**Kick-off: cart-carrying mobile robot**

Hotels and hospitals that buy our logistics equipment are short of people to push linen and meal carts. They want a robot that drives under a cart by itself, lifts it off the floor, carries it and sets it down. We expect to build 200 a year.

**Work**
- Carries 340 kg, cart included, at 0.65 m/s or more, and starts on a 5% ramp.
- Works a 10-hour shift on one charge, driving for about three hours of it. Recharges unattended within 6 hours.
- Runs on 25.6 V, which our service kit supports, with at most 1,000 W of installed motor power.
- Floors are uneven: one corner of the machine may stand up to 10 mm off the plane of the other three.

**The carts, which stay as they are**
- 600 mm clear between the legs; flat underside 335 mm above the floor.
- Two 34 mm sockets on the centre line, 520 mm apart.
- Lift a cart at least 20 mm within 6 s, and hold it up if power fails.
- Carts stand in rows. The robot must correct a 100 mm sideways error without pulling out and trying again.

**Size**
- At most 650 mm wide, 1,300 long and 1,350 high; at most 160 kg empty.

**People and surroundings**
- It shares corridors with guests and patients. It must see a person on every side and stop before contact, to ISO 3691-4, and must not drive down stairs.
- Standing staff need a stop control and a display within reach.
- IP43: floors are mopped and drinks get spilled.
- One technician changes a battery without lifting or tipping the machine.

**Cost**
- Factory cost of €20,000, and no more than €30,000 for all shape-bound tooling.

## Design

I size everything at the limits: 160 kg of robot and 340 kg of cart, so 500 kg on the floor. The cart fixes the rest of the envelope. Whatever goes under it must be narrower than 600 mm and lower than 335 mm, and must rise past that height.

**What goes under the cart, and what can't**

A flat vehicle that disappears under the cart would be simplest, but then nobody reaches its stop button or screen, and the load hides its upper sensors. I put a tower at the front and a low base behind it. The tower carries the buttons on top, a screen at 945 mm on its back, a camera and an upper scanner. Only the base backs under the cart.

A tall cart on the deck hides that screen, so a second one sits in the tower's face, its middle at 1,000 mm. Between the sensor band's upper rim and the cap the face is 150 mm high, and it is flat for 223 mm. That takes a 7-inch panel with a bezel of 198 × 124 mm, on a foam gasket. One lead from the computer brings it picture and power.

Two driven wheels with casters would be cheaper than four driven ones, but they can't move sideways, and carts in a row leave no room to swing. Four Mecanum wheels can. Each is 200 mm in diameter and has its own motor. The deck's middle lies 505 mm behind the front axle on a 690 mm wheelbase, so the rear pair takes 73% of the cart. With the robot's own mass shared evenly, a rear wheel carries 340 × 0.73 / 2 + 160 / 4 = 164 kg, of the 200 it is rated for.

On the ramp the slope asks 500 × 9.81 × 0.05 = 245 N. I allow 2% for rolling (98 N) and 0.3 m/s² to get going (150 N), so 493 N. The 1,000 W allowance, less about 200 W for the lift, leaves 200 W a wheel: 0.64 N·m at 3,000 rpm. Through a 30:1 planetary gearbox of 90% efficiency that is 17 N·m at the wheel, or 170 N each and 680 N together. A spring brake of 1 N·m behind each motor gives 30 N·m at the wheel, 1,200 N in all, and holds without power.

Gearbox, motor, brake and encoder are 138 mm long and start 144 mm from the centre line, so two facing units leave 12 mm between them. That settles the 510 mm base. The wheel's load must stay out of the gearbox, so each axle runs in two 6004 bearings in a turned aluminium housing, the outer one inside the wheel. The wheel's middle is 49 mm from the inner bearing and the bearings are 39 apart, so the outer one sees 1.6 × 49 / 39 = 2.0 kN from weight. In braking, the slanted rollers' side force of 300 N adds 300 × 100 / 39 = 770 N, which makes 2.8 kN of the 5 that a 6004 bears at rest. A lip seal outside keeps mop water and hair away.

**Four wheels on a bad floor**

Mecanum wheels steer by the force under each one, so none may hang. Four sprung wheels would do it, but the deck would sink and tilt with the load. Instead the rear drive units are screwed to the chassis, and the front pair lies in a cradle that rocks on one 20 mm shaft. Two degrees each way gives 202 × tan 2° = 7 mm at each wheel, 14 mm across the axle. Rubber stops cushion the end. Beyond them the cradle's side plates meet the chassis at 2.4°, before a wheel reaches its arch.

**Lifting level with one motor**

Four lifting screws would need synchronising, and a scissor needs its greatest thrust just when it is folded flat. Two tubes with bell cranks, joined by tie rods, keep the deck level by geometry, and one actuator turns them. The crank arms are 75 mm and the levers 90, so with an 18 kg deck the actuator pushes 358 × 9.81 × 75 / 90 = 2,930 N before friction, of 4,000 rated. Its 60 mm stroke gives 50 mm at the deck, and at 12 mm/s takes 5 s. The lead screw is self-locking, so the cart stays up without power.

The lowered deck is at 305 mm and its centring cones reach 323, 12 below the cart. Raised, the rubber pads stand at 360 and lift the cart 25 mm. The cones' tips are 18 mm, so they find a 34 mm socket from 8 mm off.

The deck is a 2 mm steel pan on box-tube joists. Of the two joists above the cranks, the rear one takes 53% of the load: 925 N at each end, 87.5 mm outside the lugs, so 81 N·m on 2,440 mm³, or 33 MPa. A sideways emergency stop is harder on the deck's lugs. The load slows at 1,200 / 500 = 2.4 m/s², and the two lugs on one side take about 430 N each, 111 mm below the joist. That gives 124 MPa on their 36 × 8 mm roots, of 235.

The deck's apron comes down to 3 mm above the top plate at the front, where it could crush a finger. A fixed guard stands round that edge and both front corners, and still reaches 9 mm above the apron's lower edge when the deck is up.

**Seeing all round**

One safety scanner in the nose and one in the tail leave the flanks unwatched, and this machine moves sideways. Two at diagonal corners could see everything, but behind a rear wheel arch only 61 mm remains for a scanner 78 long. So I pay for four: nose, tail and one in each flank, hung under a steel hood. The hoods bring the base to 556 mm, 22 mm inside each cart leg. Sideways speed is held to 0.3 m/s, where reaction and braking at 1 m/s² take 60 + 45 = 105 mm. Ahead at 0.76 m/s they take 0.44 m. Two sensors in the tower look down at the floor 950 mm ahead of the front wheels, and two more guard the tail.

A safety controller brakes the motors and drops two contactors in series. The computer has no part in that.

**Making 200 a year**

The tooling limit decides the skin. Injection moulds for covers this large would spend it several times over, so the eight shaped covers are vacuum-formed ABS over aluminium plugs, with their openings routed, drilled or sawn. That asks for draft and generous radii. The side skirts are flat and need no tool at all. The chassis is laser-cut steel, bent and welded: a 4 mm floor, two 6 mm spines and 3 mm arches. Shaft bores are reamed after welding, so that they line up. The tower frame is welded aluminium tube, which keeps weight off the top. Wheels, gear motors, actuator, scanners and battery packs are bought.

Two packs of 25.6 V and 30 Ah hold 1,536 Wh. I put electronics and brakes at 100 W for ten hours. Three hours of loaded driving cost 98 N × 0.76 m/s / 0.7 = 106 W more, so about 1,320 Wh in all.

The front motors' leads hang in loose loops, because they rock. Leads from the base rise through one grommet in the top plate to the electronics on the tower's bulkhead. Rocker, lift and drive units go into the open chassis first, then top plate, cover and deck, then wheels, packs and tower. Covers go on from the bottom up and the face last. For a battery, eight screws free a skirt and two free the pack, which slides out sideways with its leads still on.

**Check against the brief**

- Payload: static load met at wheels, actuator and joists, for a cart loaded evenly. An uneven load has yet to be worked out, as a rear wheel has only 36 kg to spare. The sideways stop is to be tested, also for tipping with a tall cart, which must first be calculated from the height of its centre of mass, still to be asked of the buyer; with the lugs sharing unevenly I estimate up to 190 MPa.
- Speed: met, 0.76 m/s at 73 rpm, for 0.65 asked. Ramp: met, 493 N of 680.
- Shift: to be tested; the margin is about 14%. Charging: the electronics stay on and take up to 4 of the 15 A, so 60 Ah need up to 5.5 hours plus the tail of the charge, against 6. Their draw at the dock has to be worked out, and the current raised if time runs short; then to be tested.
- Supply and motor power: met, 25.6 V and 4 × 200 + 24 × 8 = 992 W of 1,000 by the motors' ratings.
- Floor: met, 14 mm where 10 are needed.
- Cart fit, lift and holding: met, with 22 mm at each leg, 25 mm of lift in 5 s (at least 20 within 6) and a self-locking screw. Sideways correction: to be tested on real floors.
- Size: met, 574 × 1,174 × 1,208 mm over screws and sensors, within 650 × 1,300 × 1,350. Mass: I budgeted 130 kg and the parts add up to about 143, of 160 allowed, so met on paper and to be weighed.
- People: to be tested. Small blind pockets remain against the four corners, cart legs shade narrow wedges, and the fields must narrow while backing under a cart. These gaps stay open: their size has to be worked out, and contact bumpers or more scanners added wherever a person could stand unseen. Stairs: to be tested ahead and in reverse, but missed sideways, where no sensor looks down at the floor. Each flank needs ledge sensors too, which see an edge before a wheel is within the 105 mm of a sideways stop; their places, clear of the cart's legs, have to be worked out.
- Stop control: met, on the cap, about 1,200 mm up. Display: met, at 945 mm on the tower's back, and at 1,000 mm in its face for when a tall cart hides the first.
- IP43: missed. Deck and covers shed spills, but seams, vents and the underside are open, and so are the speaker's slit and the holes for scanners, camera and charge contacts. Seams, camera and contacts need seals, the vents hoods and fine mesh, the slit a waterproof membrane, the scanners seals that leave their beams free, and the underside closing under nose and tail and round the wheels, with soft rubber where the front pair rocks; a spray test must follow, and the fan's cooling be worked out anew.
- Battery change: met, ten screws and an 8 kg pack that slides out sideways.
- Factory cost and tooling: not costed; a priced parts list and quotes for the forming tools must be set against €20,000 and €30,000 before release. Formed covers, flat skirts, laser-cut steel and bought drive parts serve it; the four safety scanners work against it.

The model that follows doesn't have the changes to ledge sensors and sealing yet. Both hold up its release, and so do the gaps in the scanners' view. Until the flanks can see an edge, no robot may work near stairs.

design.py (build123d, millimetres) builds the pieces and their assembly, and ends with product, the parts list, where each made piece names the folder of its shop programs. Its other words: bodies: what moves as one, the first standing still; joins: how the copies of a body hold; joints: a tree, each at 0 in the pose drawn; stops: copies that meet at the end of a range; loops: pins that close a linkage; couples: gears, screws, belts and cables; rolls: how it runs on the floor; cables: drawn only; order: each copy with the way it comes from, and how far; show: about six seconds of the product at work; along: threaded on before the wire is fixed; carries: the load of its use; yearly: how many are made in a year; spec: the ratings, loads, sizes and flows of such a product; drives: what moves each axis; tools: tool points with their payload; unit: two parts of one bought reducer or screw. Part 1 of 4:

FILE: design.py
"""Cart-carrying mobile robot: a sensor tower, and behind it a low base on four driven Mecanum wheels, whose deck lifts a cart."""

import functools
import math

from build123d import *


# ---------------------------------------------------------------- sizes
# The front faces -y. Right is +x.
SIDES = (1, -1)
WALL, THIN_WALL, DRAFT, TRAY_DRAFT = 4, 3, 2, 3  # formed covers
FORM_OVER = 0.1  # allowance on a formed wall, for what seats on it or is glued to it
STEEL, FLOOR_T, PLATE, SHEET = 3, 4, 6, 2  # chassis steel, its floor and its main plates; the sheet of tower and deck
TUBE, TUBE_WALL = 25, 2
RIVET_HOLE, COATED_RIVET_HOLE, RIVET_NUT_HOLE, RIVET_NUT_HEAD, BUTTON_HOLE = 4.1, 4.3, 7, 1, 22.5
CLEAR = {3: 3.4, 4: 4.5, 5: 5.5, 6: 6.6, 8: 9}
CLINCH_HOLE = {3: 4.2, 4: 5.4, 5: 6.4, 6: 8.7}
PITCH = {3: 0.5, 4: 0.7, 5: 0.8, 6: 1, 8: 1.25, 10: 1.5, 12: 1.75, 22: 1.5}

# Tower
TOWER_X, FACE_Y, FACE_BACK, TOWER_BACK = 285, -335, -109, -100
FACE_LOW, SEAM, SEAM_GAP = 222, 1080, 1.5
BROW_X, BROW_R, CHEEK, CHEEK_R = 165, 160, 37, 45  # flat front, cheeks swept back by CHEEK degrees
KNEE_Z, CHIN_Y, CURL = 480, -272, 26  # the lower facet leans in from KNEE_Z
WINDOW_X, WINDOW_R = 277, 5
BAND_LOW, BAND_ARCH, BAND_TOP, ARCH_X = 669, 697, 912, 190
SLOT_LOW, SLOT_END, SLOT_TOP, SLOT_X = 502, 528, 580, 175
POCKET_Y, INSERT_BACK, INSERT_LAP = -243, -226, 18
BOSS_X, BOSS_FLANK, POCKET_FLOOR, POCKET_ROOF = 120, 15, 22, 8  # the last three in degrees
SONAR_Z, SONAR_PITCH, SONAR_D, SONAR_HOLE, FLANK_SONAR_Y = 804, 23, 16, 16.5, -300
LENSES = ((873, 22), (833, 14))  # height and diameter
DOCK_EYE_Z = 264
LEDGE_X, LEDGE_Z, LEDGE_DIP = 215, 558, 35  # the beams meet the floor 950 ahead of the front wheels
CAP_H, CAP_SKIRT, CAP_TILT, CAP_Y = 116, 30, 6, -200
CAP_FRONT, CAP_SIDE, CAP_REAR = 74, 62, 44  # how far the dome draws in
VOICE_Z, VOICE_RUN, VOICE_W, VOICE_SAW = 1105, 160, 5, 63  # a saw slit, 200 long
VOICE_Y = FACE_Y + 9 - VOICE_SAW / 2
BUTTON_X, BUTTON_Y, BUTTON_TRAVEL, PALM_D, PUSH_D = 52, -28, 3, 52, 30
FACE_SCREW_Y, FACE_SCREW_Z = -132, (290, 630, 1030)

# Base
BASE_X, BASE_LOW, BASE_TOP, BASE_R = 255, 30, 211, 36
NOSE_Y, NOSE_BACK, NOSE_SLOPE, NOSE_EDGE = -350, -240, 10, 16
SCOOP_R, SCOOP_LOW, SCOOP_CONE, SCOOP_Y, SCOOP_LEAN = 315, 83, 25, -305, 18  # the crescent runs out through the top at both ends
SCOOP_SONAR_X, SCOOP_SONAR_Z = 49, 152
ISLAND_X, ISLAND_R, ISLAND_CHEEK, ISLAND_Z, ISLAND_SLOPE, ISLAND_EDGE = 150, 330, 25, 181, 17, 16  # the sonars' block stands in the crescent
LENS_R, LENS_H, LENS_Y, LENS_Z = 380, 75, -272, 62  # the shelf under the sonars is the crown of a spindle
GROOVE_R, GROOVE_DEEP, GROOVE_Z, GROOVE_TIP, GROOVE_ROOF, GROOVE_FLOOR = 1000, 23, 59, 7, 15, 28
NOTCH_W, NOTCH_TOP = 82, 70
TAIL_Y, TAIL_FRONT, TAIL_EYE_Z, TAIL_LEDGE_X, TAIL_SLIT = 804, 740, 180, 195, (240, 24)
SKIRT_SCREW_Z, BRACKET_REACH, BRACKET_EDGE, BRACKET_LEG = (142, 172), 18, 11, 30

# Wheels and drive units. Sizes ending in _U are distances from the robot's middle along an axle.
AXLE_Y, TRACK, WHEEL_D, WHEEL_W, DRUM_D, DRUM_BORE, HUB_WEB = (-95, 595), 404, 200, 84, 116, 100, 24
ROLLERS, ROLLER_D, ROLLER_L, ROLLER_CROWN, ROLLER_PIN, ROLLER_ANGLE = 9, 36, 92, 184, 8, 45  # the crowns join up to a circle
AXLE_Z = WHEEL_D / 2
HOUSING_U, HOUSING_L, HOUSING_D, FLANGE_D, FLANGE_T, FLANGE_PCD = 144, 63, 54, 120, 10, 106
SEAT_D, SPIGOT_PLAY, SPIGOT_BORE, SPIGOT_L = 92, 0.3, 85, 5  # the whole gear motor passes through the seat
PILOT_D, PILOT_H, GEARBOX_PCD, GEARBOX_SQUARE, GEARBOX_FLANGE, GEAR_RATIO = 50, 3, 70, 62, 8, 30  # 60 mm servo flange
BEARING_D, BEARING_BORE, BEARING_W, BEARING_GAP = 42, 20, 12, 27  # 6004
SEAL_D, SEAL_W, SLEEVE_D, SLEEVE_L, LIP_D, LIP_T = 35, 7, 25, 10, 31, 1.5
STUB_D, STUB_L, AXLE_THREAD, AXLE_THREAD_L, WASHER_T, NUT_H = 14, 25, 12, 14, 5, 7
BEARING_U = (HOUSING_U + PILOT_H, HOUSING_U + PILOT_H + BEARING_W + BEARING_GAP)
HUB_U = BEARING_U[1] + BEARING_W + SLEEVE_L
KEYS = ((6, 20, 3.5, BEARING_BORE, HUB_U - HOUSING_U + 11.5), (5, 20, 3, STUB_D, -13))  # DIN 6885: width, length, depth, shaft, place
KEY_GRIP = 0.02  # P9 keyways
GEARBOX_L, MOTOR_L, BRAKE_L, ENCODER_L = 54, 48, 24, 12

# Chassis
FLOOR_Z, CHASSIS_X, WELD_LAND, TONGUE_W, TONGUE_Y = 30, 247, 4, 76, (-342, 794)
FLOOR_TOP, SPINE_X = FLOOR_Z + FLOOR_T, HOUSING_U - PLATE
TOP_Z, TOP_T, TOP_FRONT, TOP_OPENING, TOP_PORT = 214, 4, -250, (0, 390, 270, 660), (0, -48, 230, 44)  # x, y, width, length
BASE_H = TOP_Z + TOP_T
ARCH_OUT, ARCH_IN, ARCH_BOLTS, WELD_NUT_HOLE, WELD_NUT_H = 144, 112, 162, 10.5, 6.5  # from the axle toward the robot's end, and toward its middle
ARCH_L, ARCH_W, ARCH_U = ARCH_OUT + ARCH_IN, CHASSIS_X - HOUSING_U, (CHASSIS_X + HOUSING_U) / 2
ARCH_Y = [y - e * (ARCH_OUT - ARCH_IN) / 2 for y, e in zip(AXLE_Y, SIDES)]
SPINE_WINDOWS, ACCESS_D = ((80, 130, 106, 124), (340, 122, 170, 130), (720, 122, 86, 130)), 22  # y, z, length, height
SCANNER, SCANNER_H, SCANNER_BOLTS = 77, 39, 50
LIDAR_Y, LIDAR_BEAM, LIDAR_HOLES = (-328, TAIL_Y - 26), 25, [(s * 25, y) for s in SIDES for y in (-8, 14)]  # the safety scanners in nose and tail
LIDAR_W, LIDAR_NOSE, LIDAR_R = 76, 20, 14
FLANK_Y, FLANK_BEAM, FLANK_WINDOW_Z, FLANK_WINDOW = 116, 160, 170, (86, 46)  # one more hangs head down in each flank, its axis in the skirt's outer face
HOOD_Z, HOOD_LAP, HOOD_ROOT, HOOD_BOLTS, HOOD_BOLT_Z, HOOD_EDGE = FLANK_BEAM + LIDAR_BEAM, 3, 48, 32, 202, 8
DRIVER_U, DRIVER_Y, DRIVER, DRIVER_BOLTS = 199, 92, (94, 110, 30), (76, 122)
BATTERY_U, BATTERY_Y, BATTERY_W, BATTERY_L, BATTERY_H, BATTERY_BOLTS, EAR_Z, EAR_T = 152, 304, 95, 278, 172, 296, 102, 10  # a pack in each flank
TAIL_PLATE_Y, TAIL_PLATE_H = TAIL_Y - 34, 56
CONTACT_X, CONTACT_Z, CONTACT_D, CONTACT_H, HOLDER_H, HOLDER_BOLTS = 20, 130, 22, 12, 20, 96
CONTACT_STEM_D, CONTACT_STEM_L, RING_T, LOCK_WASHER = 9, 4, 0.8, 0.9

# The rocker and both lift cranks are tubes that turn on fixed shafts
SHAFT_D, SHAFT_PLAY, SHAFT_TAP, SHAFT_DRILL, END_WASHER = 20, 0.04, 17, 21, (8.4, 26, 2)
PIVOT_D, PIVOT_WALL, PIVOT_HOLE, END_PLAY = 35, 6.5, 35.3, 0.5
SHAFT_BUSH, PIN_BUSH = (SHAFT_D, 23, 16.5, 30, 1.5), (12, 14, 9, 20, 1)  # bore, outside, length; the flange's diameter and thickness

# The front axle rocks, so that all four wheels keep their load
ROCKER_Z, ROCKER_SWING, ROCKER_BAY, ROCKER_TOP = 148, 2, 160, 172
CRADLE_Z, CRADLE_W, CRADLE_EDGE, CHEEK_W, CHEEK_TOP = 43, 136, 140, 148, 169  # past the rubber stop, the cheek's top meets the spine before the wheel meets its arch
BUMPER_D, BUMPER_H, BUMPER_U = 20, 5, 115
FLANGE_RELIEF = (20, 60)  # in the floor plate's edge, where a bearing housing's flange swings down

# Lift: two pairs of bell cranks, tied together, carry the deck level; one actuator pushes the rear pair
PAYLOAD, LIFT, CRANK_Y, CRANK_Z, CRANK_R, LEVER_R = 340, 50, (155, 505), 192, 75, 90
CRANK_DIP = math.degrees(math.asin(LIFT / 2 / CRANK_R))  # as drawn, with the deck down
CRANK_U, CRANK_T, CRANK_HUB, EYE_D, LINK_T, TIE_W = 100, 12, 52, 28, 8, 18
PIN_D, PIN_THREAD, LINK_PIN_L, FORK_PIN_L, FORK_GAP = 12, 10, 10, 40, 23.6
LINK_U, STROKE = CRANK_U + CRANK_T + END_PLAY + PIN_BUSH[4], LIFT * LEVER_R / CRANK_R
ACTUATOR_L, BEAM, BEAM_WALL = 270, 40, 3
DECK_X, DECK_Y, DECK_TOP, DECK_LOW = 261, (10, 810), 305, 221  # the deck's apron hangs round the cover at every height
GUARD_PLAY, GUARD_TOP, GUARD_BACK, GUARD_FOOT, GUARD_BREAK = 3, 280, 65, (460, 22), 0.3  # the apron's front edge runs inside a guard
GUARD_X, GUARD_Y = DECK_X + GUARD_PLAY + SHEET / 2, DECK_Y[0] - GUARD_PLAY - SHEET / 2
GUARD_RIVETS = [(x, GUARD_Y - 13) for x in (-110, 0, 110)]
JOIST_W, JOIST_WALL, JOIST_L, JOISTS, LUG_ROOT = 40, 3, 510, 5, 36
PAD_X, PAD_W, PAD_L, PAD_T, PAD_R = 205, 70, 740, 5, 15
CART_PIN_Y, CART_PIN_D, CART_PIN_TIP, CART_PIN_H, CART_PIN_SEAT = (140, 660), 32, 18, 18, 8
COVER_Y, COVER_H, COVER_EDGE, COVER_SCREWS, COVER_SLOT = (20, 802), 55, 10, [(s * 200, y) for s in SIDES for y in (100, 440, 780)], (20, 48)
COVER_Z = BASE_H + 1  # the cover stands on its spacers
COVER_SPACER, SPACER_WALL, BOX_CORNER = COVER_Z + COVER_H - THIN_WALL - BASE_H, 4, 1.5  # a steel box tube's corner radius, in walls

# Tower frame and rear cover
FRAME_X, POST_DEEP, POST_TOP, BEARER_Z = 242, 75, 1047, 386
FOOT_X, FOOT_Y, FOOT_T, SILL_WASHER = (180, 248), (-208, -18), 12, 1.6
POST_X, POST_Y, FRAME_IN, POST_LOW = FRAME_X - TUBE / 2, TOWER_BACK + POST_DEEP / 2, FRAME_X - TUBE, BASE_H + FOOT_T
BULKHEAD_LOW, BULKHEAD_R, BULKHEAD_RIVET_Z, TOWER_PORTS = 244, 6, (310, 540, 780, 1000), ((-108, 570, 150, 20), (60, 570, 30, 24))
REAR_W, REAR_T, REAR_EDGE, REAR_SCREW_Z, PANEL_SPACER, SPACER_D = 556, 87, 30, (340, 670, 1000), 8, 14
FAN_X, FAN_Z, FAN, FAN_T, FAN_BOLTS, INLET_Z, VENT_L, VENT_W, VENT_PITCH = -130, 790, 80, 25, 71.5, 330, 56, 5, 10
REAR_CONTROLS = {"isolator": (185, 560), "release": (150, 790), "cart reader": (0, 620)}  # x, z; all stand clear above the lifted deck
SCREEN_Z, SCREEN_HOLE, SCREEN_BOLTS = 945, (226, 142), (244, 120)  # 10.1 inch panel
BEZEL, SCREEN_GASKET_T, SCREEN_BOSS_D, SCREEN_BOSS_H = (264, 170), 3, 6, 2
FACE_SCREEN_Z, FACE_SCREEN_HOLE, FACE_SCREEN_BOLTS, FACE_BEZEL = 1000, (160, 96), (178, 70), (198, 124)  # 7 inch panel, for when a tall cart hides the other
HEAD_Z, HEAD_T, HEAD_W, HEAD_FRONT, HEAD_RIVET_X = 1043, 4, 300, -262, (-120, 0, 120)
CAP_POST_X, CAP_POST_Y, CAP_POST_D, SPEAKER_Y, SPEAKER_BOLTS, AERIAL_X, AERIAL_Y, HEAD_PORTS = 110, (-228, -172), 16, -235, 84, 135, -150, ((-60, -135, 30, 24), (60, -135, 30, 24))
MAST_X, MAST_LOW, MAST_TOP, MAST_RIVET_Z, BEARER_RIVET_X = -TUBE / 2, 350, 1035, (362, 450, 560, 670, 780, 890, 1020), (-45, 45)
TRUNK_Y, COMB_Z, COMB_T = HEAD_PORTS[0][1], (615, 725), 12
SCANNER_Y, SCANNER_Z, CAMERA_Y, CAMERA_Z, CAMERA_BOLTS = -288, 520, -308, 855, 44  # the lenses end 2 behind the band
SCANNER_RIVETS, CAMERA_RIVETS = (-100, -24), (-50, 50)  # above the scanner's foot and the camera's middle
BRACKET_RIVET_Z = [SCANNER_Z + z for z in SCANNER_RIVETS] + [CAMERA_Z + z for z in CAMERA_RIVETS]

# Electrics on the back of the bulkhead, at x, z
UNITS = {"computer": (-108, 470), "safety": (112, 690), "fuse": (65, 300), "contactor 1": (150, 460), "contactor 2": (72, 460), "precharge": (125, 545), "power": (-108, 670)}
UNIT_BOLTS = {"computer": (172, 90), "safety": (116, 0), "fuse": (84, 0), "contactor 1": (0, 58), "contactor 2": (0, 58), "precharge": (0, 44)}
BOARDS, BOARD_T, BOARD_R, BOARD_MARGIN, STANDOFF_L = {"power": (130, 80)}, 1.6, 3, 5, 8
PLUGS = {"power": {"in": (56, 14), "safety": (56, -14), "computer": (-56, -24), "fan": (-56, 0), "screen": (-56, 24)}}  # the middle of each connector on its board
TERMINAL_PITCH, TERMINAL_H = 5.08, 10

# ---------------------------------------------------------------- helpers
LOW = (Align.CENTER, Align.CENTER, Align.MIN)
UP, DOWN, FORE, AFT, RIGHT = (0, 0, 1), (0, 0, -1), (0, -1, 0), (0, 1, 0), (1, 0, 0)


def sin(angle):
    return math.sin(math.radians(angle))


def cos(angle):
    return math.cos(math.radians(angle))


def tan(angle):
    return math.tan(math.radians(angle))


def at(point, way=UP, x_dir=None):
    """A place whose z points along way."""
    return Location(Plane(point, x_dir=x_dir, z_dir=way))


def grid(centre, apart):
    """The corners of a rectangle of holes; a side of 0 makes it a pair."""
    return sorted({(centre[0] + i * apart[0] / 2, centre[1] + j * apart[1] / 2) for i in SIDES for j in SIDES})


def circle_of(diameter, count, start=0):
    return [(diameter / 2 * cos(start + 360 * k / count), diameter / 2 * sin(start + 360 * k / count)) for k in range(count)]


def block(xs, ys, zs, mode=Mode.ADD):
    with Locations((sum(xs) / 2, sum(ys) / 2, sum(zs) / 2)):
        Box(abs(xs[1] - xs[0]), abs(ys[1] - ys[0]), abs(zs[1] - zs[0]), mode=mode)


def rod(d, z0, z1, mode=Mode.ADD):
    with Locations((0, 0, (z0 + z1) / 2)):
        Cylinder(d / 2, abs(z1 - z0), mode=mode)


def holes(places, d, reach=6):
    """Holes that go reach to each side of their places."""
    with Locations(*places):
        Cylinder(d / 2, 2 * reach, mode=Mode.SUBTRACT)


def sockets(places, w=12, h=8):
    """The keyed sockets of a bought unit; their mouths lie at places."""
    with BuildPart(mode=Mode.PRIVATE) as socket:
        block((-w / 2, w / 2), (-h / 2, h / 2), (-7, 0))
        with BuildSketch():
            Polygon((1 - w / 2, 1 - h / 2), (w / 2 - 1, 1 - h / 2), (w / 2 - 1, h / 2 - 2), (w / 2 - 2, h / 2 - 1), (1 - w / 2, h / 2 - 1), align=None)
        extrude(amount=-3, mode=Mode.SUBTRACT)
    add([place * socket.part for place in places])


def turned(*profile):
    """A piece of revolution from its (diameter, z) outline."""
    with BuildPart() as piece:
        with BuildSketch(Plane.XZ):
            with BuildLine():
                Polyline(*[(d / 2, z) for d, z in profile], close=True)
            make_face()
        revolve(axis=Axis.Z)
    return piece.part


def ring(outside, inside, length, edge=0.3):
    return turned((inside + 2 * edge, 0), (outside - 2 * edge, 0), (outside, edge), (outside, length - edge), (outside - 2 * edge, length), (inside + 2 * edge, length), (inside, length - edge), (inside, edge))


def bent(plane, points, t, r=None):
    """The section of a bent sheet: its middle line runs through points, and each corner has the inside radius r."""
    middle, points = (r or t) + t / 2, [Vector(*p) for p in points]
    ways = [(b - a).normalized() for a, b in zip(points, points[1:])]
    edges, ends = [], []

    def left(way):
        return Vector(-way.Y, way.X)

    for off in (t / 2, -t / 2):
        first = last = points[0] + left(ways[0]) * off
        for corner, u, v in zip(points[1:], ways, ways[1:]):
            turn = math.copysign(middle, u.cross(v).Z)
            centre = corner - u * middle * tan(u.get_angle(v) / 2) + left(u) * turn
            arc = [centre + left(way) * (off - turn) for way in (u, (u + v).normalized(), v)]
            edges += [Edge.make_line(last, arc[0]), Edge.make_three_point_arc(*arc)]
            last = arc[2]
        ends.append((first, points[-1] + left(ways[-1]) * off))
        edges.append(Edge.make_line(last, ends[-1][1]))
    return plane * Face(Wire(edges + [Edge.make_line(a, b) for a, b in zip(*ends)]))


def side(angle, x, y, inset=0):
    """A side of an outline through x, y, facing angle."""
    return angle, x * cos(angle) + y * sin(angle) - inset


def outline(sides, radii):
    """An outline that is symmetric about x = 0, from its sides (front to back) and the radii between them."""
    corners = [((p * sin(b) - q * sin(a)) / sin(b - a), (q * cos(a) - p * cos(b)) / sin(b - a), r, a, b) for (a, p), (b, q), r in zip(sides, sides[1:], radii)]
    arcs = []
    for x, y, r, a, b in corners + [(-x, y, r, 180 - b, 180 - a) for x, y, r, a, b in reversed(corners)]:
        reach, half = r / cos((b - a) / 2), (a + b) / 2
        arcs.append([(x - reach * cos(half) + r * cos(t), y - reach * sin(half) + r * sin(t), 0) for t in (a, half, b)])
    return Wire([edge for arc, after in zip(arcs, arcs[1:] + arcs[:1]) for edge in (Edge.make_three_point_arc(*arc), Edge.make_line(arc[2], after[0]))])


def slots(plane, ports):
    with BuildSketch(plane) as sketch:
        for x, y, length, width in ports:
            with Locations((x, y)):
                SlotOverall(max(length, width), min(length, width), rotation=90 * (width > length))
    return sketch.sketch


def rounded(plane, centre, w, h, r):
    with BuildSketch(plane) as sketch:
        with Locations(centre):
            RectangleRounded(w, h, r)
    return sketch.sketch


def carve(builder, cutters, radius, back=math.inf):
    """Cuts pockets, and rounds those of their rims that lie ahead of y = back."""
    before = builder.part
    add(cutters, mode=Mode.SUBTRACT)
    fillet([edge for edge in new_edges(before, *cutters, combined=builder.part) if edge.center().Y < back], radius)


# ---------------------------------------------------------------- skin
# Each body takes an inset: 0 is the outside, one wall is the room within.
def tower_plan(inset, back, front=FACE_Y, brow=BROW_R):
    return outline([side(-90, 0, front, inset), side(CHEEK - 90, BROW_X, FACE_Y, inset), side(-DRAFT, TOWER_X, FACE_BACK, inset), side(90, 0, back)], [brow - inset, CHEEK_R - inset, 3])


FACET_LEAN = (CHIN_Y - FACE_Y) / (KNEE_Z - FACE_LOW)


@functools.cache
def face_body(inset=0):
    def level(z, more=0, brow=CHEEK_R):
        return Pos(0, 0, z) * tower_plan(inset + more, FACE_BACK + 30 + inset, FACE_Y + FACET_LEAN * max(KNEE_Z - z, 0), brow)

    hem, r = FACE_LOW + CURL * sin(45) + inset * FACET_LEAN / 2, CURL - inset
    curl = Solid.make_loft([level(hem - r * sin(a), r * (1 - cos(a))) for a in (72, 54, 36, 18, 0)])
    return curl + Solid.make_loft([level(hem), level(KNEE_Z, brow=BROW_R), level(SEAM + 30 + inset, brow=BROW_R)], ruled=True)


@functools.cache
def face_windows():
    """The sensor band's window and the laser slot, seen from the front."""
    rise = BAND_ARCH - BAND_LOW
    with BuildSketch(Plane.XZ) as band:
        with BuildLine():
            Polyline((-ARCH_X, BAND_LOW), (-WINDOW_X, BAND_LOW), (-WINDOW_X, BAND_TOP), (WINDOW_X, BAND_TOP), (WINDOW_X, BAND_LOW), (ARCH_X, BAND_LOW))
            waist = [(s * 0.65 * ARCH_X, BAND_LOW + 0.35 * rise) for s in SIDES]
            for s, point in zip(SIDES, waist):
                TangentArc((s * ARCH_X, BAND_LOW), point, tangent=(-s, 0))
            ThreePointArc(waist[0], (0, BAND_ARCH), waist[1])
        make_face()
        fillet([v for v in band.vertices() if abs(v.X) > WINDOW_X - 1], WINDOW_R)
    with BuildSketch(Plane.XZ) as slot:
        Polygon((-WINDOW_X, SLOT_TOP), (-WINDOW_X, SLOT_END), (-SLOT_X, SLOT_LOW), (SLOT_X, SLOT_LOW), (WINDOW_X, SLOT_END), (WINDOW_X, SLOT_TOP), align=None)
        fillet(slot.vertices().group_by(Axis.Y)[0], BROW_R)
        fillet([v for v in slot.vertices() if abs(v.X) > WINDOW_X - 1], WINDOW_R)
    return [band.sketch.face(), slot.sketch.face()]


def flank(x, y0, s, y, z, draft, way=1):
    """A place on the flank that is x wide at y0, and narrows by the draft toward the front (way 1) or the rear (-1)."""
    return at((s * (x - abs(y - y0) * tan(draft)), y, z), (s * cos(draft), -way * sin(draft), 0), (sin(draft) * way, s * cos(draft), 0))


FACE_SCREWS = [flank(TOWER_X, FACE_BACK, s, FACE_SCREW_Y, z, DRAFT) for s in SIDES for z in FACE_SCREW_Z]
DOCK_EYE = at((0, FACE_Y + FACET_LEAN * (KNEE_Z - DOCK_EYE_Z), DOCK_EYE_Z), (0, -1, -FACET_LEAN), (1, 0, 0))
FACE_SCREEN_HOLES = [at((x, FACE_Y, z), FORE, RIGHT) for x, z in grid((0, FACE_SCREEN_Z), FACE_SCREEN_BOLTS)]


def make_face_shell():
    with BuildPart() as shell:
        add(face_body())
        add(face_body(WALL), mode=Mode.SUBTRACT)
        block((-300, 300), (-400, FACE_BACK), (FACE_LOW, SEAM), Mode.INTERSECT)
        extrude(face_windows(), amount=400, dir=FORE, mode=Mode.SUBTRACT)
        holes([DOCK_EYE], BUTTON_HOLE, 8)
        holes(FACE_SCREWS, CLEAR[5])
        extrude(rounded(Plane.XZ, (0, FACE_SCREEN_Z), *FACE_SCREEN_HOLE, WINDOW_R), amount=400, dir=FORE, mode=Mode.SUBTRACT)
        holes(FACE_SCREEN_HOLES, CLEAR[3])
    return shell.part


@functools.cache
def band_body(inset=0):
    """The black band lies against the face from behind; a pocket each side of its boss lets the sonars look sideways."""
    cheek = Vector(sin(CHEEK), -cos(CHEEK), 0)
    rim = Vector(BROW_X, FACE_Y, 0) - cheek * WALL
    with BuildPart() as pocket:
        block((50, 320), (FACE_Y - 10, POCKET_Y + inset), (BAND_LOW - 50, BAND_TOP + 50))
        for wall in (Plane((BOSS_X, FACE_Y + WALL, 0), z_dir=(cos(BOSS_FLANK), -sin(BOSS_FLANK), 0)),
                     Plane(rim + (0, 0, BAND_LOW - 2), z_dir=cheek * sin(POCKET_FLOOR) + (0, 0, cos(POCKET_FLOOR))),
                     Plane(rim + (0, 0, BAND_TOP + 2), z_dir=cheek * sin(POCKET_ROOF) - (0, 0, cos(POCKET_ROOF)))):
            split(bisect_by=wall.offset(-inset))
        fillet([e for e in pocket.edges() if e.center().Y > FACE_Y - 9 and e.center().X < 319 and BAND_LOW - 49 < e.center().Z < BAND_TOP + 49], 6 + inset)
    with BuildPart() as band:
        extrude(Face(Pos(0, 0, BAND_LOW - 30 - inset) * tower_plan(WALL + inset, INSERT_BACK + 20 + inset)), BAND_TOP - BAND_LOW + 60 + 2 * inset, dir=UP)
        carve(band, [pocket.part, pocket.part.mirror(Plane.YZ)], 7 - inset)
    return band.part


BAND_SONARS = [at((0, FACE_Y + WALL, SONAR_Z), FORE, (1, 0, 0)),
               *[at((s * (BOSS_X + (FLANK_SONAR_Y - FACE_Y - WALL) * tan(BOSS_FLANK)), FLANK_SONAR_Y, SONAR_Z), (s * cos(BOSS_FLANK), -sin(BOSS_FLANK), 0), UP) for s in SIDES]]


def sonar_holes(places):
    return [place * Pos(s * SONAR_PITCH / 2, 0, 0) for place in places for s in SIDES]


def make_sensor_band():
    with BuildPart() as band:
        add(band_body())
        add(band_body(THIN_WALL), mode=Mode.SUBTRACT)
        block((-300, 300), (-400, INSERT_BACK), (BAND_LOW - INSERT_LAP, BAND_TOP + INSERT_LAP), Mode.INTERSECT)
        holes(sonar_holes(BAND_SONARS), SONAR_HOLE)
        for z, d in LENSES:
            holes([at((0, FACE_Y + WALL, z), FORE)], d + 1)
    return band.part


@functools.cache
def liner_body(inset=0):
    mouth, closing = FACE_Y - 10, (POCKET_Y + inset - FACE_Y + 10) * tan(TRAY_DRAFT)
    low, top = SLOT_LOW - 2 - inset, SLOT_TOP + 4 + inset
    with BuildPart() as pocket:
        with BuildSketch(Plane.YZ) as section:
            Polygon((mouth, low), (POCKET_Y + inset, low + closing), (POCKET_Y + inset, top - closing), (mouth, top), align=None)
            fillet(section.vertices().group_by(Axis.X)[-1], 6 + inset)
        extrude(amount=300, both=True)
    with BuildPart() as liner:
        extrude(Face(Pos(0, 0, SLOT_LOW - 30 - inset) * tower_plan(WALL + inset, INSERT_BACK + 20 + inset)), SLOT_TOP - SLOT_LOW + 60 + 2 * inset, dir=UP)
        carve(liner, [pocket.part], 7 - inset)
    return liner.part


def scanner_window():
    return rounded(Plane.XZ, (0, SCANNER_Z + SCANNER_H / 2 - 2), SCANNER + 6, SCANNER_H + 12, WINDOW_R)


LINER_HOLES = [at((s * LEDGE_X, POCKET_Y, LEDGE_Z), FORE, (1, 0, 0)) for s in SIDES]


def make_slot_liner():
    with BuildPart() as liner:
        add(liner_body())
        add(liner_body(THIN_WALL), mode=Mode.SUBTRACT)
        block((-300, 300), (-400, INSERT_BACK), (SLOT_LOW - INSERT_LAP, SLOT_TOP + INSERT_LAP), Mode.INTERSECT)
        extrude(scanner_window(), amount=400, dir=FORE, mode=Mode.SUBTRACT)
        holes(LINER_HOLES, BUTTON_HOLE, 4)
    return liner.part


CAP_Z = SEAM + SEAM_GAP
CAP_TOP = Pos(0, CAP_Y, CAP_Z + CAP_H) * Rot(CAP_TILT, 0, 0)
STOP_BUTTON, PAUSE_BUTTON, GO_BUTTON = (CAP_TOP * Pos(x, BUTTON_Y, 0) for x in (BUTTON_X, 0, -BUTTON_X))


def cap_level(inset, rise, grow=0):
    """The dome's section, rise above the seam; grow runs from 0 at its skirt to 1 at its top."""
    front, flanks, rear = (inset + (depth - inset) * grow + rise * tan(TRAY_DRAFT) for depth in (CAP_FRONT, CAP_SIDE, CAP_REAR))
    plan = outline([side(-90, 0, FACE_Y, front), side(CHEEK - 90, BROW_X, FACE_Y, flanks), side(-DRAFT, TOWER_X, FACE_BACK, flanks), side(90, 0, TOWER_BACK, rear)],
                   [r - inset * (1 - grow) + (top - r) * grow for r, top in ((BROW_R, 90), (CHEEK_R, 30), (12, 24))])
    return Pos(0, CAP_Y, CAP_Z + rise) * Rot(CAP_TILT * rise / (CAP_H - inset), 0, 0) * Pos(0, -CAP_Y, 0) * plan


@functools.cache
def cap_body(inset=0):
    skirt = [cap_level(inset, k * CAP_SKIRT / 2) for k in range(-bool(inset), 2)]
    return Solid.make_loft(skirt + [cap_level(inset, CAP_SKIRT + (CAP_H - CAP_SKIRT - inset) * sin(a), 1 - cos(a)) for a in range(0, 91, 10)])


def make_cap():
    with BuildPart() as cap:
        add(cap_body())
        add(cap_body(WALL), mode=Mode.SUBTRACT)
        extrude(slots(Plane.XY.offset(VOICE_Z), [(0, VOICE_Y, VOICE_RUN + VOICE_SAW, VOICE_SAW)]), amount=VOICE_W / 2, both=True, mode=Mode.SUBTRACT)
        holes([STOP_BUTTON, PAUSE_BUTTON, GO_BUTTON], BUTTON_HOLE)
    return cap.part


SCOOP_BACK = Plane((0, SCOOP_Y, SCOOP_SONAR_Z), x_dir=(1, 0, 0), z_dir=(0, -cos(SCOOP_LEAN), sin(SCOOP_LEAN)))
SCOOP_SONARS = [Location(SCOOP_BACK) * Pos(s * SCOOP_SONAR_X, 0, 0) for s in SIDES]
NOSE_SCREWS = [flank(BASE_X, NOSE_BACK, s, AXLE_Y[0] - ARCH_OUT - BRACKET_REACH, z, TRAY_DRAFT) for s in SIDES for z in SKIRT_SCREW_Z]
TAIL_SCREWS = [flank(BASE_X, TAIL_FRONT, s, AXLE_Y[1] + ARCH_OUT + BRACKET_REACH, z, TRAY_DRAFT, -1) for s in SIDES for z in SKIRT_SCREW_Z]
SKIRT_SCREW_Y = [y + e * (wall + BRACKET_REACH) for y, e in zip(AXLE_Y, SIDES) for wall in (STEEL - ARCH_OUT, ARCH_IN)]
SKIRT_SCREWS = [at((s * BASE_X, y, z), (s, 0, 0), (0, s, 0)) for s in SIDES for y in SKIRT_SCREW_Y for z in SKIRT_SCREW_Z]


def scoop_body(inset):
    """The room that the crescent takes out of the nose. The sonars' block and the lens-shaped shelf below it stay standing."""
    with BuildPart() as island:
        plan = outline([side(-90, 0, 0, inset), side(ISLAND_CHEEK - 90, ISLAND_X, 0, inset), side(0, 400, 0), side(90, 0, 200)], [ISLAND_R - inset, 3, 3])
        extrude(Pos(0, SCOOP_Y, SCOOP_SONAR_Z) * Rot(-SCOOP_LEAN, 0, 0) * Face(plan), 150, both=True)
        crown = Plane((0, SCOOP_Y, ISLAND_Z), z_dir=(0, -sin(ISLAND_SLOPE), cos(ISLAND_SLOPE))).offset(-inset)
        split(bisect_by=crown, keep=Keep.BOTTOM)
        block((-300, 300), (-400, NOSE_BACK + 60), (0, 300), Mode.INTERSECT)
        fillet([e for e in island.faces().sort_by(Axis.Z)[-1].edges() if e.center().Y < NOSE_BACK], ISLAND_EDGE - inset)
    with BuildPart() as lens:
        with BuildSketch(Plane((0, LENS_Y, LENS_Z), x_dir=(1, 0, 0), z_dir=DOWN)):
            with Locations((0, LENS_H - LENS_R)):
                Circle(LENS_R - inset)
            Rectangle(2 * LENS_R, 2 * LENS_H, align=(Align.CENTER, Align.MIN), mode=Mode.INTERSECT)
        revolve(axis=Axis((0, LENS_Y, LENS_Z), (1, 0, 0)))
    with BuildPart() as scoop:
        mouth = SCOOP_R + inset / cos(SCOOP_CONE)
        with Locations(at((0, NOSE_Y - 10, SCOOP_LOW + SCOOP_R), AFT, UP)):
            Cone(mouth + 10 * tan(SCOOP_CONE), mouth - 150 * tan(SCOOP_CONE), 160, align=LOW)
        block((-400, 400), (-400, NOSE_BACK + 60), (0, BASE_TOP + 50), Mode.INTERSECT)
        carve(scoop, [island.part], 8 + inset, NOSE_BACK + 28)
        carve(scoop, [lens.part], 4 + inset)
    return scoop.part


@functools.cache
def nose_body(inset=0):
    scoop = scoop_body(inset)
    with BuildPart() as groove:  # the safety scanner's head stands in it, and its beam sweeps along it
        with BuildSketch(Plane.XZ):
            with BuildLine():
                tip, centre = GROOVE_TIP + inset, Vector(GROOVE_R - GROOVE_TIP, GROOVE_Z)
                roof, floor = centre + Vector(sin(GROOVE_ROOF), cos(GROOVE_ROOF)) * tip, centre + Vector(sin(GROOVE_FLOOR), -cos(GROOVE_FLOOR)) * tip
                ThreePointArc(roof, centre + (tip, 0), floor)
                Polyline(floor, floor - (30, 30 * tan(GROOVE_FLOOR)), roof - (30, -30 * tan(GROOVE_ROOF)), roof)
            make_face()
        revolve(axis=Axis.Z, revolution_arc=40)
    with BuildPart() as nose:
        plan = outline([side(-90, 0, NOSE_Y, inset), side(-TRAY_DRAFT, BASE_X, NOSE_BACK, inset), side(90, 0, 0)], [BASE_R - inset, 3])
        extrude(Face(Pos(0, 0, 10 - inset) * plan), 300, dir=UP)
        block((-300, 300), (-400, NOSE_BACK + 20 + inset), (0, 400), Mode.INTERSECT)
        split(bisect_by=Plane((0, NOSE_BACK, BASE_TOP), z_dir=(0, -sin(NOSE_SLOPE), cos(NOSE_SLOPE))).offset(-inset), keep=Keep.BOTTOM)
        fillet(nose.faces().sort_by(Axis.Z)[-1].edges().sort_by(Axis.Y)[:-1], NOSE_EDGE - inset)
        carve(nose, [scoop], 8 - inset, NOSE_BACK + 19)
        carve(nose, [Pos(0, NOSE_Y + GROOVE_DEEP - GROOVE_R, 0) * Rot(0, 0, 70) * groove.part], 6 - inset)
    return nose.part


def nose_notch():
    return rounded(Plane.XZ, (0, NOTCH_TOP / 2), NOTCH_W, NOTCH_TOP, WINDOW_R)


def make_nose():
    with BuildPart() as nose:
        add(nose_body())
        add(nose_body(WALL), mode=Mode.SUBTRACT)
        block((-300, 300), (-400, NOSE_BACK), (BASE_LOW, 300), Mode.INTERSECT)
        extrude(nose_notch(), amount=400, dir=FORE, mode=Mode.SUBTRACT)
        holes(sonar_holes(SCOOP_SONARS), SONAR_HOLE)
        holes(NOSE_SCREWS, CLEAR[5])
    return nose.part


def tail_plan(inset=0):
    return outline([side(-90, 0, TAIL_FRONT - 20 - inset), side(TRAY_DRAFT, BASE_X, TAIL_FRONT, inset), side(90, 0, TAIL_Y, inset)], [3, BASE_R - inset])


def tail_windows(inset=0):
    sizes = {"charge contacts": (CONTACT_Z, 2 * CONTACT_X + CONTACT_D + 10, CONTACT_D + 10, 12), "scanner slit": (FLOOR_TOP + LIDAR_BEAM, *TAIL_SLIT, 8)}
    return {name: rounded(Plane.XZ, (0, z), w - 2 * inset, h - 2 * inset, max(r - inset, 4)) for name, (z, w, h, r) in sizes.items() if h - 2 * inset > 8}


TAIL_EYE, *TAIL_LEDGES = (at((x, TAIL_Y, TAIL_EYE_Z), AFT, (-1, 0, 0)) for x in (0, TAIL_LEDGE_X, -TAIL_LEDGE_X))


def make_tail():
    with BuildPart() as tail:
        extrude(Face(tail_plan()), 300, dir=UP)
        extrude(Face(tail_plan(WALL)), 300, dir=UP, mode=Mode.SUBTRACT)
        block((-300, 300), (TAIL_FRONT, TAIL_Y + 10), (BASE_LOW, BASE_TOP), Mode.INTERSECT)
        for window in tail_windows().values():
            extrude(window, amount=TAIL_Y + 10, dir=AFT, mode=Mode.SUBTRACT)
        holes([TAIL_EYE, *TAIL_LEDGES], BUTTON_HOLE)
        holes(TAIL_SCREWS, CLEAR[5])
    return tail.part


def make_side_skirt():
    with BuildPart() as skirt:
        with BuildSketch() as flat:
            with Locations(((NOSE_BACK + TAIL_FRONT) / 2, (BASE_LOW + BASE_TOP) / 2)):
                RectangleRounded(TAIL_FRONT - NOSE_BACK - 2 * SEAM_GAP, BASE_TOP - BASE_LOW, 2)
            with Locations(*[(y, z) for y in SKIRT_SCREW_Y for z in SKIRT_SCREW_Z]):
                Circle(CLEAR[5] / 2, mode=Mode.SUBTRACT)
            with Locations((FLANK_Y, FLANK_WINDOW_Z)):  # the flank's safety scanner looks out here
                RectangleRounded(*FLANK_WINDOW, WINDOW_R, mode=Mode.SUBTRACT)
        extrude(amount=WALL)
    return skirt.part


def tray_body(w, h, depth, corner, edge, inset=0):
    """A formed tray, its rim on z = 0. The room within runs on past the rim."""
    past = 10 * bool(inset)
    shrink = inset / cos(TRAY_DRAFT) - past * tan(TRAY_DRAFT)
    with BuildPart() as tray:
        with BuildSketch(Plane.XY.offset(-past)):
            RectangleRounded(w - 2 * shrink, h - 2 * shrink, corner - shrink)
        extrude(amount=depth - inset + past, taper=TRAY_DRAFT)
        fillet(tray.edges().group_by(Axis.Z)[-1], edge - inset)
    return tray.part


DECK_PIN_Y, DECK_PIN_Z = [y + CRANK_R * cos(CRANK_DIP) for y in CRANK_Y], CRANK_Z - LIFT / 2
TIE_PIN_Y, TIE_PIN_Z = [y - STROKE / 2 for y in CRANK_Y], CRANK_Z - LEVER_R * cos(CRANK_DIP)


def cover_body(inset=0):
    return Pos(0, sum(COVER_Y) / 2, 0) * tray_body(2 * BASE_X, COVER_Y[1] - COVER_Y[0], COVER_H, BASE_R, COVER_EDGE, inset)


COVER_HOLES = [(x, y, COVER_H) for x, y in COVER_SCREWS]


def cover_windows(inset=0):
    """The deck's lugs pass through these."""
    return [rounded(Plane.XY, (s * (LINK_U + LINK_T / 2), y + 2), *(size - 2 * inset for size in COVER_SLOT), WINDOW_R - inset / 10) for y in DECK_PIN_Y for s in SIDES]


def make_base_cover():
    with BuildPart() as cover:
        add(cover_body())
        add(cover_body(THIN_WALL), mode=Mode.SUBTRACT)
        for window in cover_windows():
            extrude(window, amount=COVER_H, mode=Mode.SUBTRACT)
        holes(COVER_HOLES, CLEAR[5], 4)
    return cover.part


def make_screen_gasket(bezel=BEZEL, hole=SCREEN_HOLE, bolts=SCREEN_BOLTS):
    with BuildPart() as gasket:
        with BuildSketch():
            RectangleRounded(bezel[0] - 2, bezel[1] - 2, 7)
            RectangleRounded(hole[0] + 2, hole[1] + 2, WINDOW_R + 1, mode=Mode.SUBTRACT)
        extrude(amount=SCREEN_GASKET_T)
        holes(grid((0, 0), bolts), SCREEN_BOSS_D + 1)
    return gasket.part


def rear_body(inset=0):
    """The back of the tower. Its own y runs down from the cap's seam, and it is open below."""
    height = SEAM - FACE_LOW + 60
    return Pos(0, height / 2, 0) * tray_body(REAR_W, height, REAR_T, BASE_R, REAR_EDGE, inset)


def on_rear(x, z):
    return x, SEAM - z, REAR_T


REAR_HOLES = [on_rear(s * POST_X, z) for s in SIDES for z in REAR_SCREW_Z]
CONTROL_HOLES = {name: on_rear(*place) for name, place in REAR_CONTROLS.items()}
FAN_HOLES = [on_rear(*place) for place in grid((FAN_X, FAN_Z), (FAN_BOLTS, FAN_BOLTS))]
SCREEN_HOLES = [on_rear(*place) for place in grid((0, SCREEN_Z), SCREEN_BOLTS)]
VENTS = [(FAN_X, SEAM - z + k * VENT_PITCH, VENT_L, VENT_W) for z in (FAN_Z, INLET_Z) for k in range(-3, 4)]


def screen_window():
    return rounded(Plane.XY, (0, SEAM - SCREEN_Z), *SCREEN_HOLE, WINDOW_R)


def make_rear_cover():
    with BuildPart() as cover:
        add(rear_body())
        add(rear_body(WALL), mode=Mode.SUBTRACT)
        block((-300, 300), (-10, SEAM - FACE_LOW), (0, REAR_T + 10), Mode.INTERSECT)
        extrude(slots(Plane.XY, VENTS), amount=REAR_T, mode=Mode.SUBTRACT)
        extrude(screen_window(), amount=REAR_T, mode=Mode.SUBTRACT)
        for places, d in ((REAR_HOLES, CLEAR[5]), (FAN_HOLES, CLEAR[4]), (SCREEN_HOLES, CLEAR[3]), (CONTROL_HOLES.values(), BUTTON_HOLE)):
            holes(places, d)
    return cover.part


def make_panel_spacer():
    return make_washer(CLEAR[5], SPACER_D, PANEL_SPACER)


def make_cover_spacer():
    return make_washer(SPACER_D - 2 * SPACER_WALL, SPACER_D, COVER_SPACER)


def cap_post_length(y):
    return CAP_Z + CAP_H - WALL + (y - CAP_Y) * tan(CAP_TILT) - HEAD_Z - HEAD_T


INSERT_HOLE, INSERT_DEEP = 6, 11


def cap_post(y):
    with BuildPart() as post:
        rod(CAP_POST_D, 0, 200)
        split(bisect_by=Plane((0, 0, cap_post_length(y)), z_dir=(0, -sin(CAP_TILT), cos(CAP_TILT))), keep=Keep.BOTTOM)
        holes([(0, 0, 0)], INSERT_HOLE, INSERT_DEEP)
    return post.part


def make_front_cap_post():
    return cap_post(CAP_POST_Y[0])


def make_rear_cap_post():
    return cap_post(CAP_POST_Y[1])


# ---------------------------------------------------------------- chassis
CORNERS = [(s, e, y) for y, e in zip(AXLE_Y, SIDES) for s in SIDES]  # the wheels: side, 1 at the front and -1 at the rear, and the axle's y
BUMPERS = [(s * BUMPER_U, AXLE_Y[0]) for s in SIDES]
DRIVER_HOLES = [p for s in SIDES for p in grid((s * DRIVER_U, DRIVER_Y), DRIVER_BOLTS)]
LIDAR_SCREWS = [(x, y0 + way * y) for y0, way in zip(LIDAR_Y, SIDES) for x, y in LIDAR_HOLES]
HOOD_HOLES = grid((FLANK_Y, HOOD_BOLT_Z), (HOOD_BOLTS, 0))
SILL_BOLTS, TOP_BOLTS = ([p for s in SIDES for p in grid((s * ARCH_U, y), (0, ARCH_BOLTS))] for y in ARCH_Y)
SPINE_Y = (AXLE_Y[0] - ARCH_OUT, TAIL_PLATE_Y + STEEL + WELD_LAND)
FLANGE_HOLES = circle_of(FLANGE_PCD, 6)
ANCHOR_Y = TIE_PIN_Y[1] - ACTUATOR_L


def make_floor_plate():
    """It is open under each wheel, and has a tongue at each end for a safety scanner."""
    with BuildPart() as plate:
        with BuildSketch() as flat:
            for half, (front, back) in ((CHASSIS_X, (SPINE_Y[0] - WELD_LAND, AXLE_Y[1] + ARCH_OUT + WELD_LAND)), (HOUSING_U + WELD_LAND, SPINE_Y), (TONGUE_W / 2, TONGUE_Y)):
                with Locations((0, (front + back) / 2)):
                    Rectangle(2 * half, back - front)
            with Locations(*[(s * CHASSIS_X, y) for s, _, y in CORNERS]):
                Rectangle(2 * (ARCH_W - WELD_LAND), 2 * (ARCH_IN - STEEL - WELD_LAND), mode=Mode.SUBTRACT)
            with Locations(*[(s * HOUSING_U, AXLE_Y[0]) for s in SIDES]):
                Rectangle(*FLANGE_RELIEF, mode=Mode.SUBTRACT)
            fillet(flat.vertices(), 6)
        extrude(amount=FLOOR_T)
        for places, d in ((DRIVER_HOLES, 3), (BUMPERS, 4), (LIDAR_SCREWS, CLEAR[3])):
            holes(places, d, FLOOR_T + 1)
    return plate.part


def drive_seat(y, z):
    """Takes a drive unit's spigot and its six screws."""
    holes([(y, z)], SEAT_D, PLATE + 1)
    holes([(y + u, z + v) for u, v in FLANGE_HOLES], 6, PLATE + 1)


def make_spine():
    """A side of the chassis; its own x and y are the robot's y and z. It bridges the rocker, and seats a rear drive unit and both crank shafts."""
    with BuildPart() as spine:
        with BuildSketch():
            with Locations((sum(SPINE_Y) / 2, (FLOOR_TOP + TOP_Z) / 2)):
                Rectangle(SPINE_Y[1] - SPINE_Y[0], TOP_Z - FLOOR_TOP)
            with Locations((AXLE_Y[0], 0)):
                RectangleRounded(ROCKER_BAY, 2 * (ROCKER_TOP + 3), 6, mode=Mode.SUBTRACT)
            for y, z, length, height in SPINE_WINDOWS:
                with Locations((y, z)):
                    RectangleRounded(length, height, 20, mode=Mode.SUBTRACT)
        extrude(amount=PLATE)
        drive_seat(AXLE_Y[1], AXLE_Z)
        holes([(y, CRANK_Z) for y in CRANK_Y], SHAFT_D, PLATE + 1)
        holes([(y, DECK_PIN_Z) for y in DECK_PIN_Y] + [(ANCHOR_Y, TIE_PIN_Z)], ACCESS_D, PLATE + 1)  # a key reaches the deck's pins and the actuator's through these
        holes(grid((BATTERY_Y, EAR_Z), (BATTERY_BOLTS, 0)), 6, PLATE + 1)
        holes(HOOD_HOLES, 5, PLATE + 1)
    return spine.part


def make_wheel_arch():
    """Stiffens the spine round a wheel, keeps splashes out of the base, and carries the top plate."""
    y, top = (ARCH_L - STEEL) / 2, TOP_Z - STEEL / 2
    with BuildPart() as arch:
        extrude(bent(Plane.YZ, [(-y, FLOOR_TOP), (-y, top), (y, top), (y, FLOOR_TOP)], STEEL), ARCH_W / 2, both=True)
        holes([(x, y, TOP_Z) for x, y in grid((0, 0), (0, ARCH_BOLTS))], WELD_NUT_HOLE)
    return arch.part


def gable(half, low, edge):
    """An outline that rises from its edges to carry the rocker's shaft."""
    return [(-half, low), (half, low), (half, edge), (PIVOT_D, ROCKER_TOP), (-PIVOT_D, ROCKER_TOP), (-half, edge)]


def make_pivot_plate():
    """One stands between the spines ahead of the rocker, and one behind it."""
    with BuildPart() as plate:
        with BuildSketch():
            Polygon(*gable(SPINE_X, FLOOR_TOP, CRADLE_EDGE), align=None)
            with Locations(*grid((0, (FLOOR_TOP + CRADLE_EDGE) / 2), (SPINE_X, 0))):
                RectangleRounded(90, 66, 16, mode=Mode.SUBTRACT)
        extrude(amount=PLATE)
        holes([(0, ROCKER_Z)], SHAFT_D, PLATE + 1)
    return plate.part

def cover_bracket(draft):
    """An angle whose leg is welded to a wall of a wheel arch. Its origin lies between its two nuts, in the face that takes the cover."""
    corner, apart = (BRACKET_REACH - STEEL / 2 - (WALL + STEEL / 2) * sin(draft)) / cos(draft), SKIRT_SCREW_Z[1] - SKIRT_SCREW_Z[0]
    section = [(-BRACKET_EDGE, -STEEL / 2), (corner, -STEEL / 2), (corner - BRACKET_LEG * sin(draft), -STEEL / 2 - BRACKET_LEG * cos(draft))]
    with BuildPart() as bracket:
        extrude(bent(Plane.XZ, section, STEEL), apart / 2 + BRACKET_EDGE, both=True)
        holes(grid((0, 0), (0, apart)), CLINCH_HOLE[5])
    return bracket.part


def make_skirt_bracket():
    return cover_bracket(0)


def make_end_bracket():
    """For nose and tail, whose flanks have draft."""
    return cover_bracket(TRAY_DRAFT)


def make_scanner_hood():
    """Screwed to a spine. A flank's safety scanner hangs under it, and its rim takes the knocks. Its origin lies on the scanner's axis, and x points outward."""
    root, top, half = HOUSING_U + STEEL / 2 - BASE_X, HOOD_BOLT_Z + HOOD_EDGE - HOOD_Z, LIDAR_W / 2 + HOOD_LAP
    edge = [(root + 10, HOOD_ROOT / 2), (root / 2, half), (LIDAR_NOSE + HOOD_LAP, half)]
    with BuildPart() as hood:
        extrude(bent(Plane.XZ, [(root, top), (root, STEEL / 2), (0, STEEL / 2)], STEEL), HOOD_ROOT / 2, both=True)
        fillet(hood.edges().filter_by(Axis.X).group_by(Axis.Z)[-1], 3)
        with BuildSketch() as flat:
            Polygon(*[(x, -y) for x, y in edge], *reversed(edge), align=None)
            fillet([v for v in flat.vertices() if abs(v.Y) > HOOD_ROOT / 2 + 1], LIDAR_R + HOOD_LAP)
        extrude(amount=STEEL)
        holes([at((root, y - FLANK_Y, z - HOOD_Z), RIGHT) for y, z in HOOD_HOLES], CLEAR[5], STEEL)
        holes([(-y, x) for x, y in LIDAR_HOLES], CLEAR[3])
    return hood.part


def make_top_plate():
    with BuildPart() as plate:
        extrude(Face(outline([side(-90, 0, TOP_FRONT), side(0, BASE_X - 1, 0), side(90, 0, TAIL_Y - 1)], [12, BASE_R])), TOP_T, dir=UP)
        extrude(rounded(Plane.XY, TOP_OPENING[:2], *TOP_OPENING[2:], 20), amount=TOP_T, mode=Mode.SUBTRACT)
        extrude(slots(Plane.XY, [TOP_PORT]), amount=TOP_T, mode=Mode.SUBTRACT)
        holes(SILL_BOLTS + TOP_BOLTS, CLEAR[8])
        holes(COVER_SCREWS, CLINCH_HOLE[5])
        holes(GUARD_RIVETS, RIVET_HOLE)
    return plate.part


def make_tail_plate():
    with BuildPart() as plate:
        block((-SPINE_X, SPINE_X), (-TAIL_PLATE_H / 2, TAIL_PLATE_H / 2), (0, STEEL))
        holes(grid((0, 0), (HOLDER_BOLTS, 0)), 3)
    return plate.part


def make_contact_holder():
    with BuildPart() as holder:
        extrude(rounded(Plane.XY, (0, 0), 80, 40, 8), amount=HOLDER_H)
        extrude(rounded(Plane.XY, (0, 0), HOLDER_BOLTS + 14, 20, 6), amount=5)
        extrude(rounded(Plane.XY, (0, 0), 74, 34, 5), amount=HOLDER_H - 5, mode=Mode.SUBTRACT)
        with Locations(*grid((0, 0), (2 * CONTACT_X, 0))):
            rod(CONTACT_D + 0.5, HOLDER_H - 2, HOLDER_H, Mode.SUBTRACT)
            rod(CONTACT_STEM_D + 0.4, 0, HOLDER_H, Mode.SUBTRACT)
            block((-4, 4), (-21, -16), (0, HOLDER_H - 5), Mode.SUBTRACT)  # the charge leads leave here
        holes(grid((0, 0), (HOLDER_BOLTS, 0)), CLEAR[3])
    return holder.part


CONTACT_TAP, CONTACT_DRILL = 4, 7
CONTACT = [(CONTACT_STEM_D - 0.6, -CONTACT_STEM_L), (CONTACT_STEM_D, 0.3 - CONTACT_STEM_L), (CONTACT_STEM_D, 0), (CONTACT_D - 1, 0), (CONTACT_D, 0.5), (CONTACT_D, CONTACT_H - 2), (CONTACT_D - 4, CONTACT_H)]


def make_charge_contact():
    """Its stem stands through the holder's wall, so that the lead's lug is clamped on brass alone."""
    return turned(*CONTACT, (0, CONTACT_H), (0, CONTACT_DRILL + 1), (3.3, CONTACT_DRILL), (3.3, CONTACT_TAP), (4, CONTACT_TAP), (4, -CONTACT_STEM_L))


RING_MOUTH = at((12, 0, 2), (1, 0, 0), UP)


def make_ring_terminal():
    with BuildPart() as terminal:
        rod(8.5, 0, RING_T)
        block((0, 8), (-1.7, 1.7), (0, RING_T))
        rod(4.3, 0, RING_T, Mode.SUBTRACT)
        with Locations(RING_MOUTH):
            rod(4, -5, 0)
            rod(2.4, -5, 0, Mode.SUBTRACT)
    return terminal.part


# ---------------------------------------------------------------- drive unit
# Its pieces have z along the axle, outward from the gearbox's face, and x up.
GEARBOX_HOLES, HOUSING_HOLES = circle_of(GEARBOX_PCD, 4, 45), circle_of(FLANGE_PCD, 6, 30)
SHOULDER_Z, SPIGOT_D = BEARING_U[1] + BEARING_W - HOUSING_U, SEAT_D - SPIGOT_PLAY
HOUSING_BACK = [(SPIGOT_D - 1.6, -SPIGOT_L), (SPIGOT_D, 0.8 - SPIGOT_L), (SPIGOT_D, 0), (FLANGE_D - 1, 0), (FLANGE_D, 0.5)]
HOUSING_NOSE = [(HOUSING_D - 2, HOUSING_L), (HOUSING_D, HOUSING_L - 1), (HOUSING_D, FLANGE_T + 2), (HOUSING_D + 4, FLANGE_T), (FLANGE_D - 1, FLANGE_T), (FLANGE_D, FLANGE_T - 0.5)]
HOUSING_BORES = [(SPIGOT_BORE + 1, -SPIGOT_L), (SPIGOT_BORE, 0.5 - SPIGOT_L), (SPIGOT_BORE, 0), (PILOT_D + 1, 0), (PILOT_D, 0.5), (PILOT_D, PILOT_H), (BEARING_D + 1, PILOT_H), (BEARING_D, PILOT_H + 0.5),
                 (BEARING_D, SHOULDER_Z), (SEAL_D + 1, SHOULDER_Z), (SEAL_D, SHOULDER_Z + 0.5), (SEAL_D, HOUSING_L - LIP_T), (LIP_D, HOUSING_L - LIP_T), (LIP_D, HOUSING_L)]


def make_bearing_housing():
    """Its outer bearing lies in the middle of the wheel; the gearbox's pilot shuts the bearings in."""
    with BuildPart() as housing:
        add(turned(*HOUSING_BACK, *reversed(HOUSING_NOSE), *reversed(HOUSING_BORES)))
        holes(GEARBOX_HOLES, 5, FLANGE_T + 1)
        holes(HOUSING_HOLES, CLEAR[6], FLANGE_T + 1)
    return housing.part


AXLE_SEAT = HUB_U + HUB_WEB - HOUSING_U - 0.5
AXLE_END = AXLE_SEAT + AXLE_THREAD_L
AXLE_STUB = [(STUB_D - 1.6, -STUB_L), (STUB_D - 0.02, 0.8 - STUB_L), (STUB_D - 0.02, 0), (SLEEVE_D, 0), (SLEEVE_D, PILOT_H)]
AXLE_SHAFT = [(BEARING_BORE, PILOT_H), (BEARING_BORE, SHOULDER_Z), (BEARING_BORE - 0.04, SHOULDER_Z + 0.5), (BEARING_BORE - 0.04, AXLE_SEAT - 0.8), (BEARING_BORE - 1.6, AXLE_SEAT)]
THREAD_RELIEF = (9.4, 3)


def make_axle():
    relief, width = THREAD_RELIEF
    thread = [(relief, AXLE_SEAT), (relief, AXLE_SEAT + width), (AXLE_THREAD, AXLE_SEAT + width), (AXLE_THREAD, AXLE_END - 1.2), (AXLE_THREAD - 2.4, AXLE_END)]
    with BuildPart() as axle:
        add(turned((0, -STUB_L), *AXLE_STUB, *AXLE_SHAFT, *thread, (0, AXLE_END)))
        for width, length, depth, shaft, z in KEYS:
            extrude(slots(Plane.YZ.offset(shaft / 2 - depth), [(0, z, width - KEY_GRIP, length - KEY_GRIP)]), amount=width, mode=Mode.SUBTRACT)
    return axle.part


def roller_places(hand):
    """Round the wheel's middle, the first one on the floor; hand is 1 or -1, the way they slant."""
    return [Rot(0, 0, 180 + 360 * k / ROLLERS) * Pos((WHEEL_D - ROLLER_D) / 2, 0, 0) * Rot(-hand * ROLLER_ANGLE, 0, 0) for k in range(ROLLERS)]


def make_mecanum_hub(hand):
    """A drum with a keyed web, and a fork and pin for each roller."""
    web, inner = HUB_U - TRACK / 2, ROLLER_L / 2 + 0.3
    with BuildPart() as fork:
        for e in SIDES:
            extrude(slots(Plane.XY.offset(e * inner), [(-26, 0, 70, 18)]), amount=4 * e)
            rod(12, e * (inner + 4), e * (inner + 7))
        rod(ROLLER_PIN, -inner, inner)
    with BuildPart() as hub:
        rod(DRUM_D, -WHEEL_W / 2 - 0.5, WHEEL_W / 2 + 0.5)
        add([place * fork.part for place in roller_places(hand)])
        rod(DRUM_BORE, -WHEEL_W, WHEEL_W, Mode.SUBTRACT)
        add(Pos(0, 0, web) * turned((BEARING_BORE + 1, 0), (DRUM_BORE + 2, 0), (DRUM_BORE + 2, 8), (44, 8), (40, HUB_WEB), (BEARING_BORE, HUB_WEB), (BEARING_BORE, 0.5)))
        block((0, BEARING_BORE / 2 + 2.8), (-KEYS[0][0] / 2, KEYS[0][0] / 2), (web, web + HUB_WEB), Mode.SUBTRACT)
    return hub.part
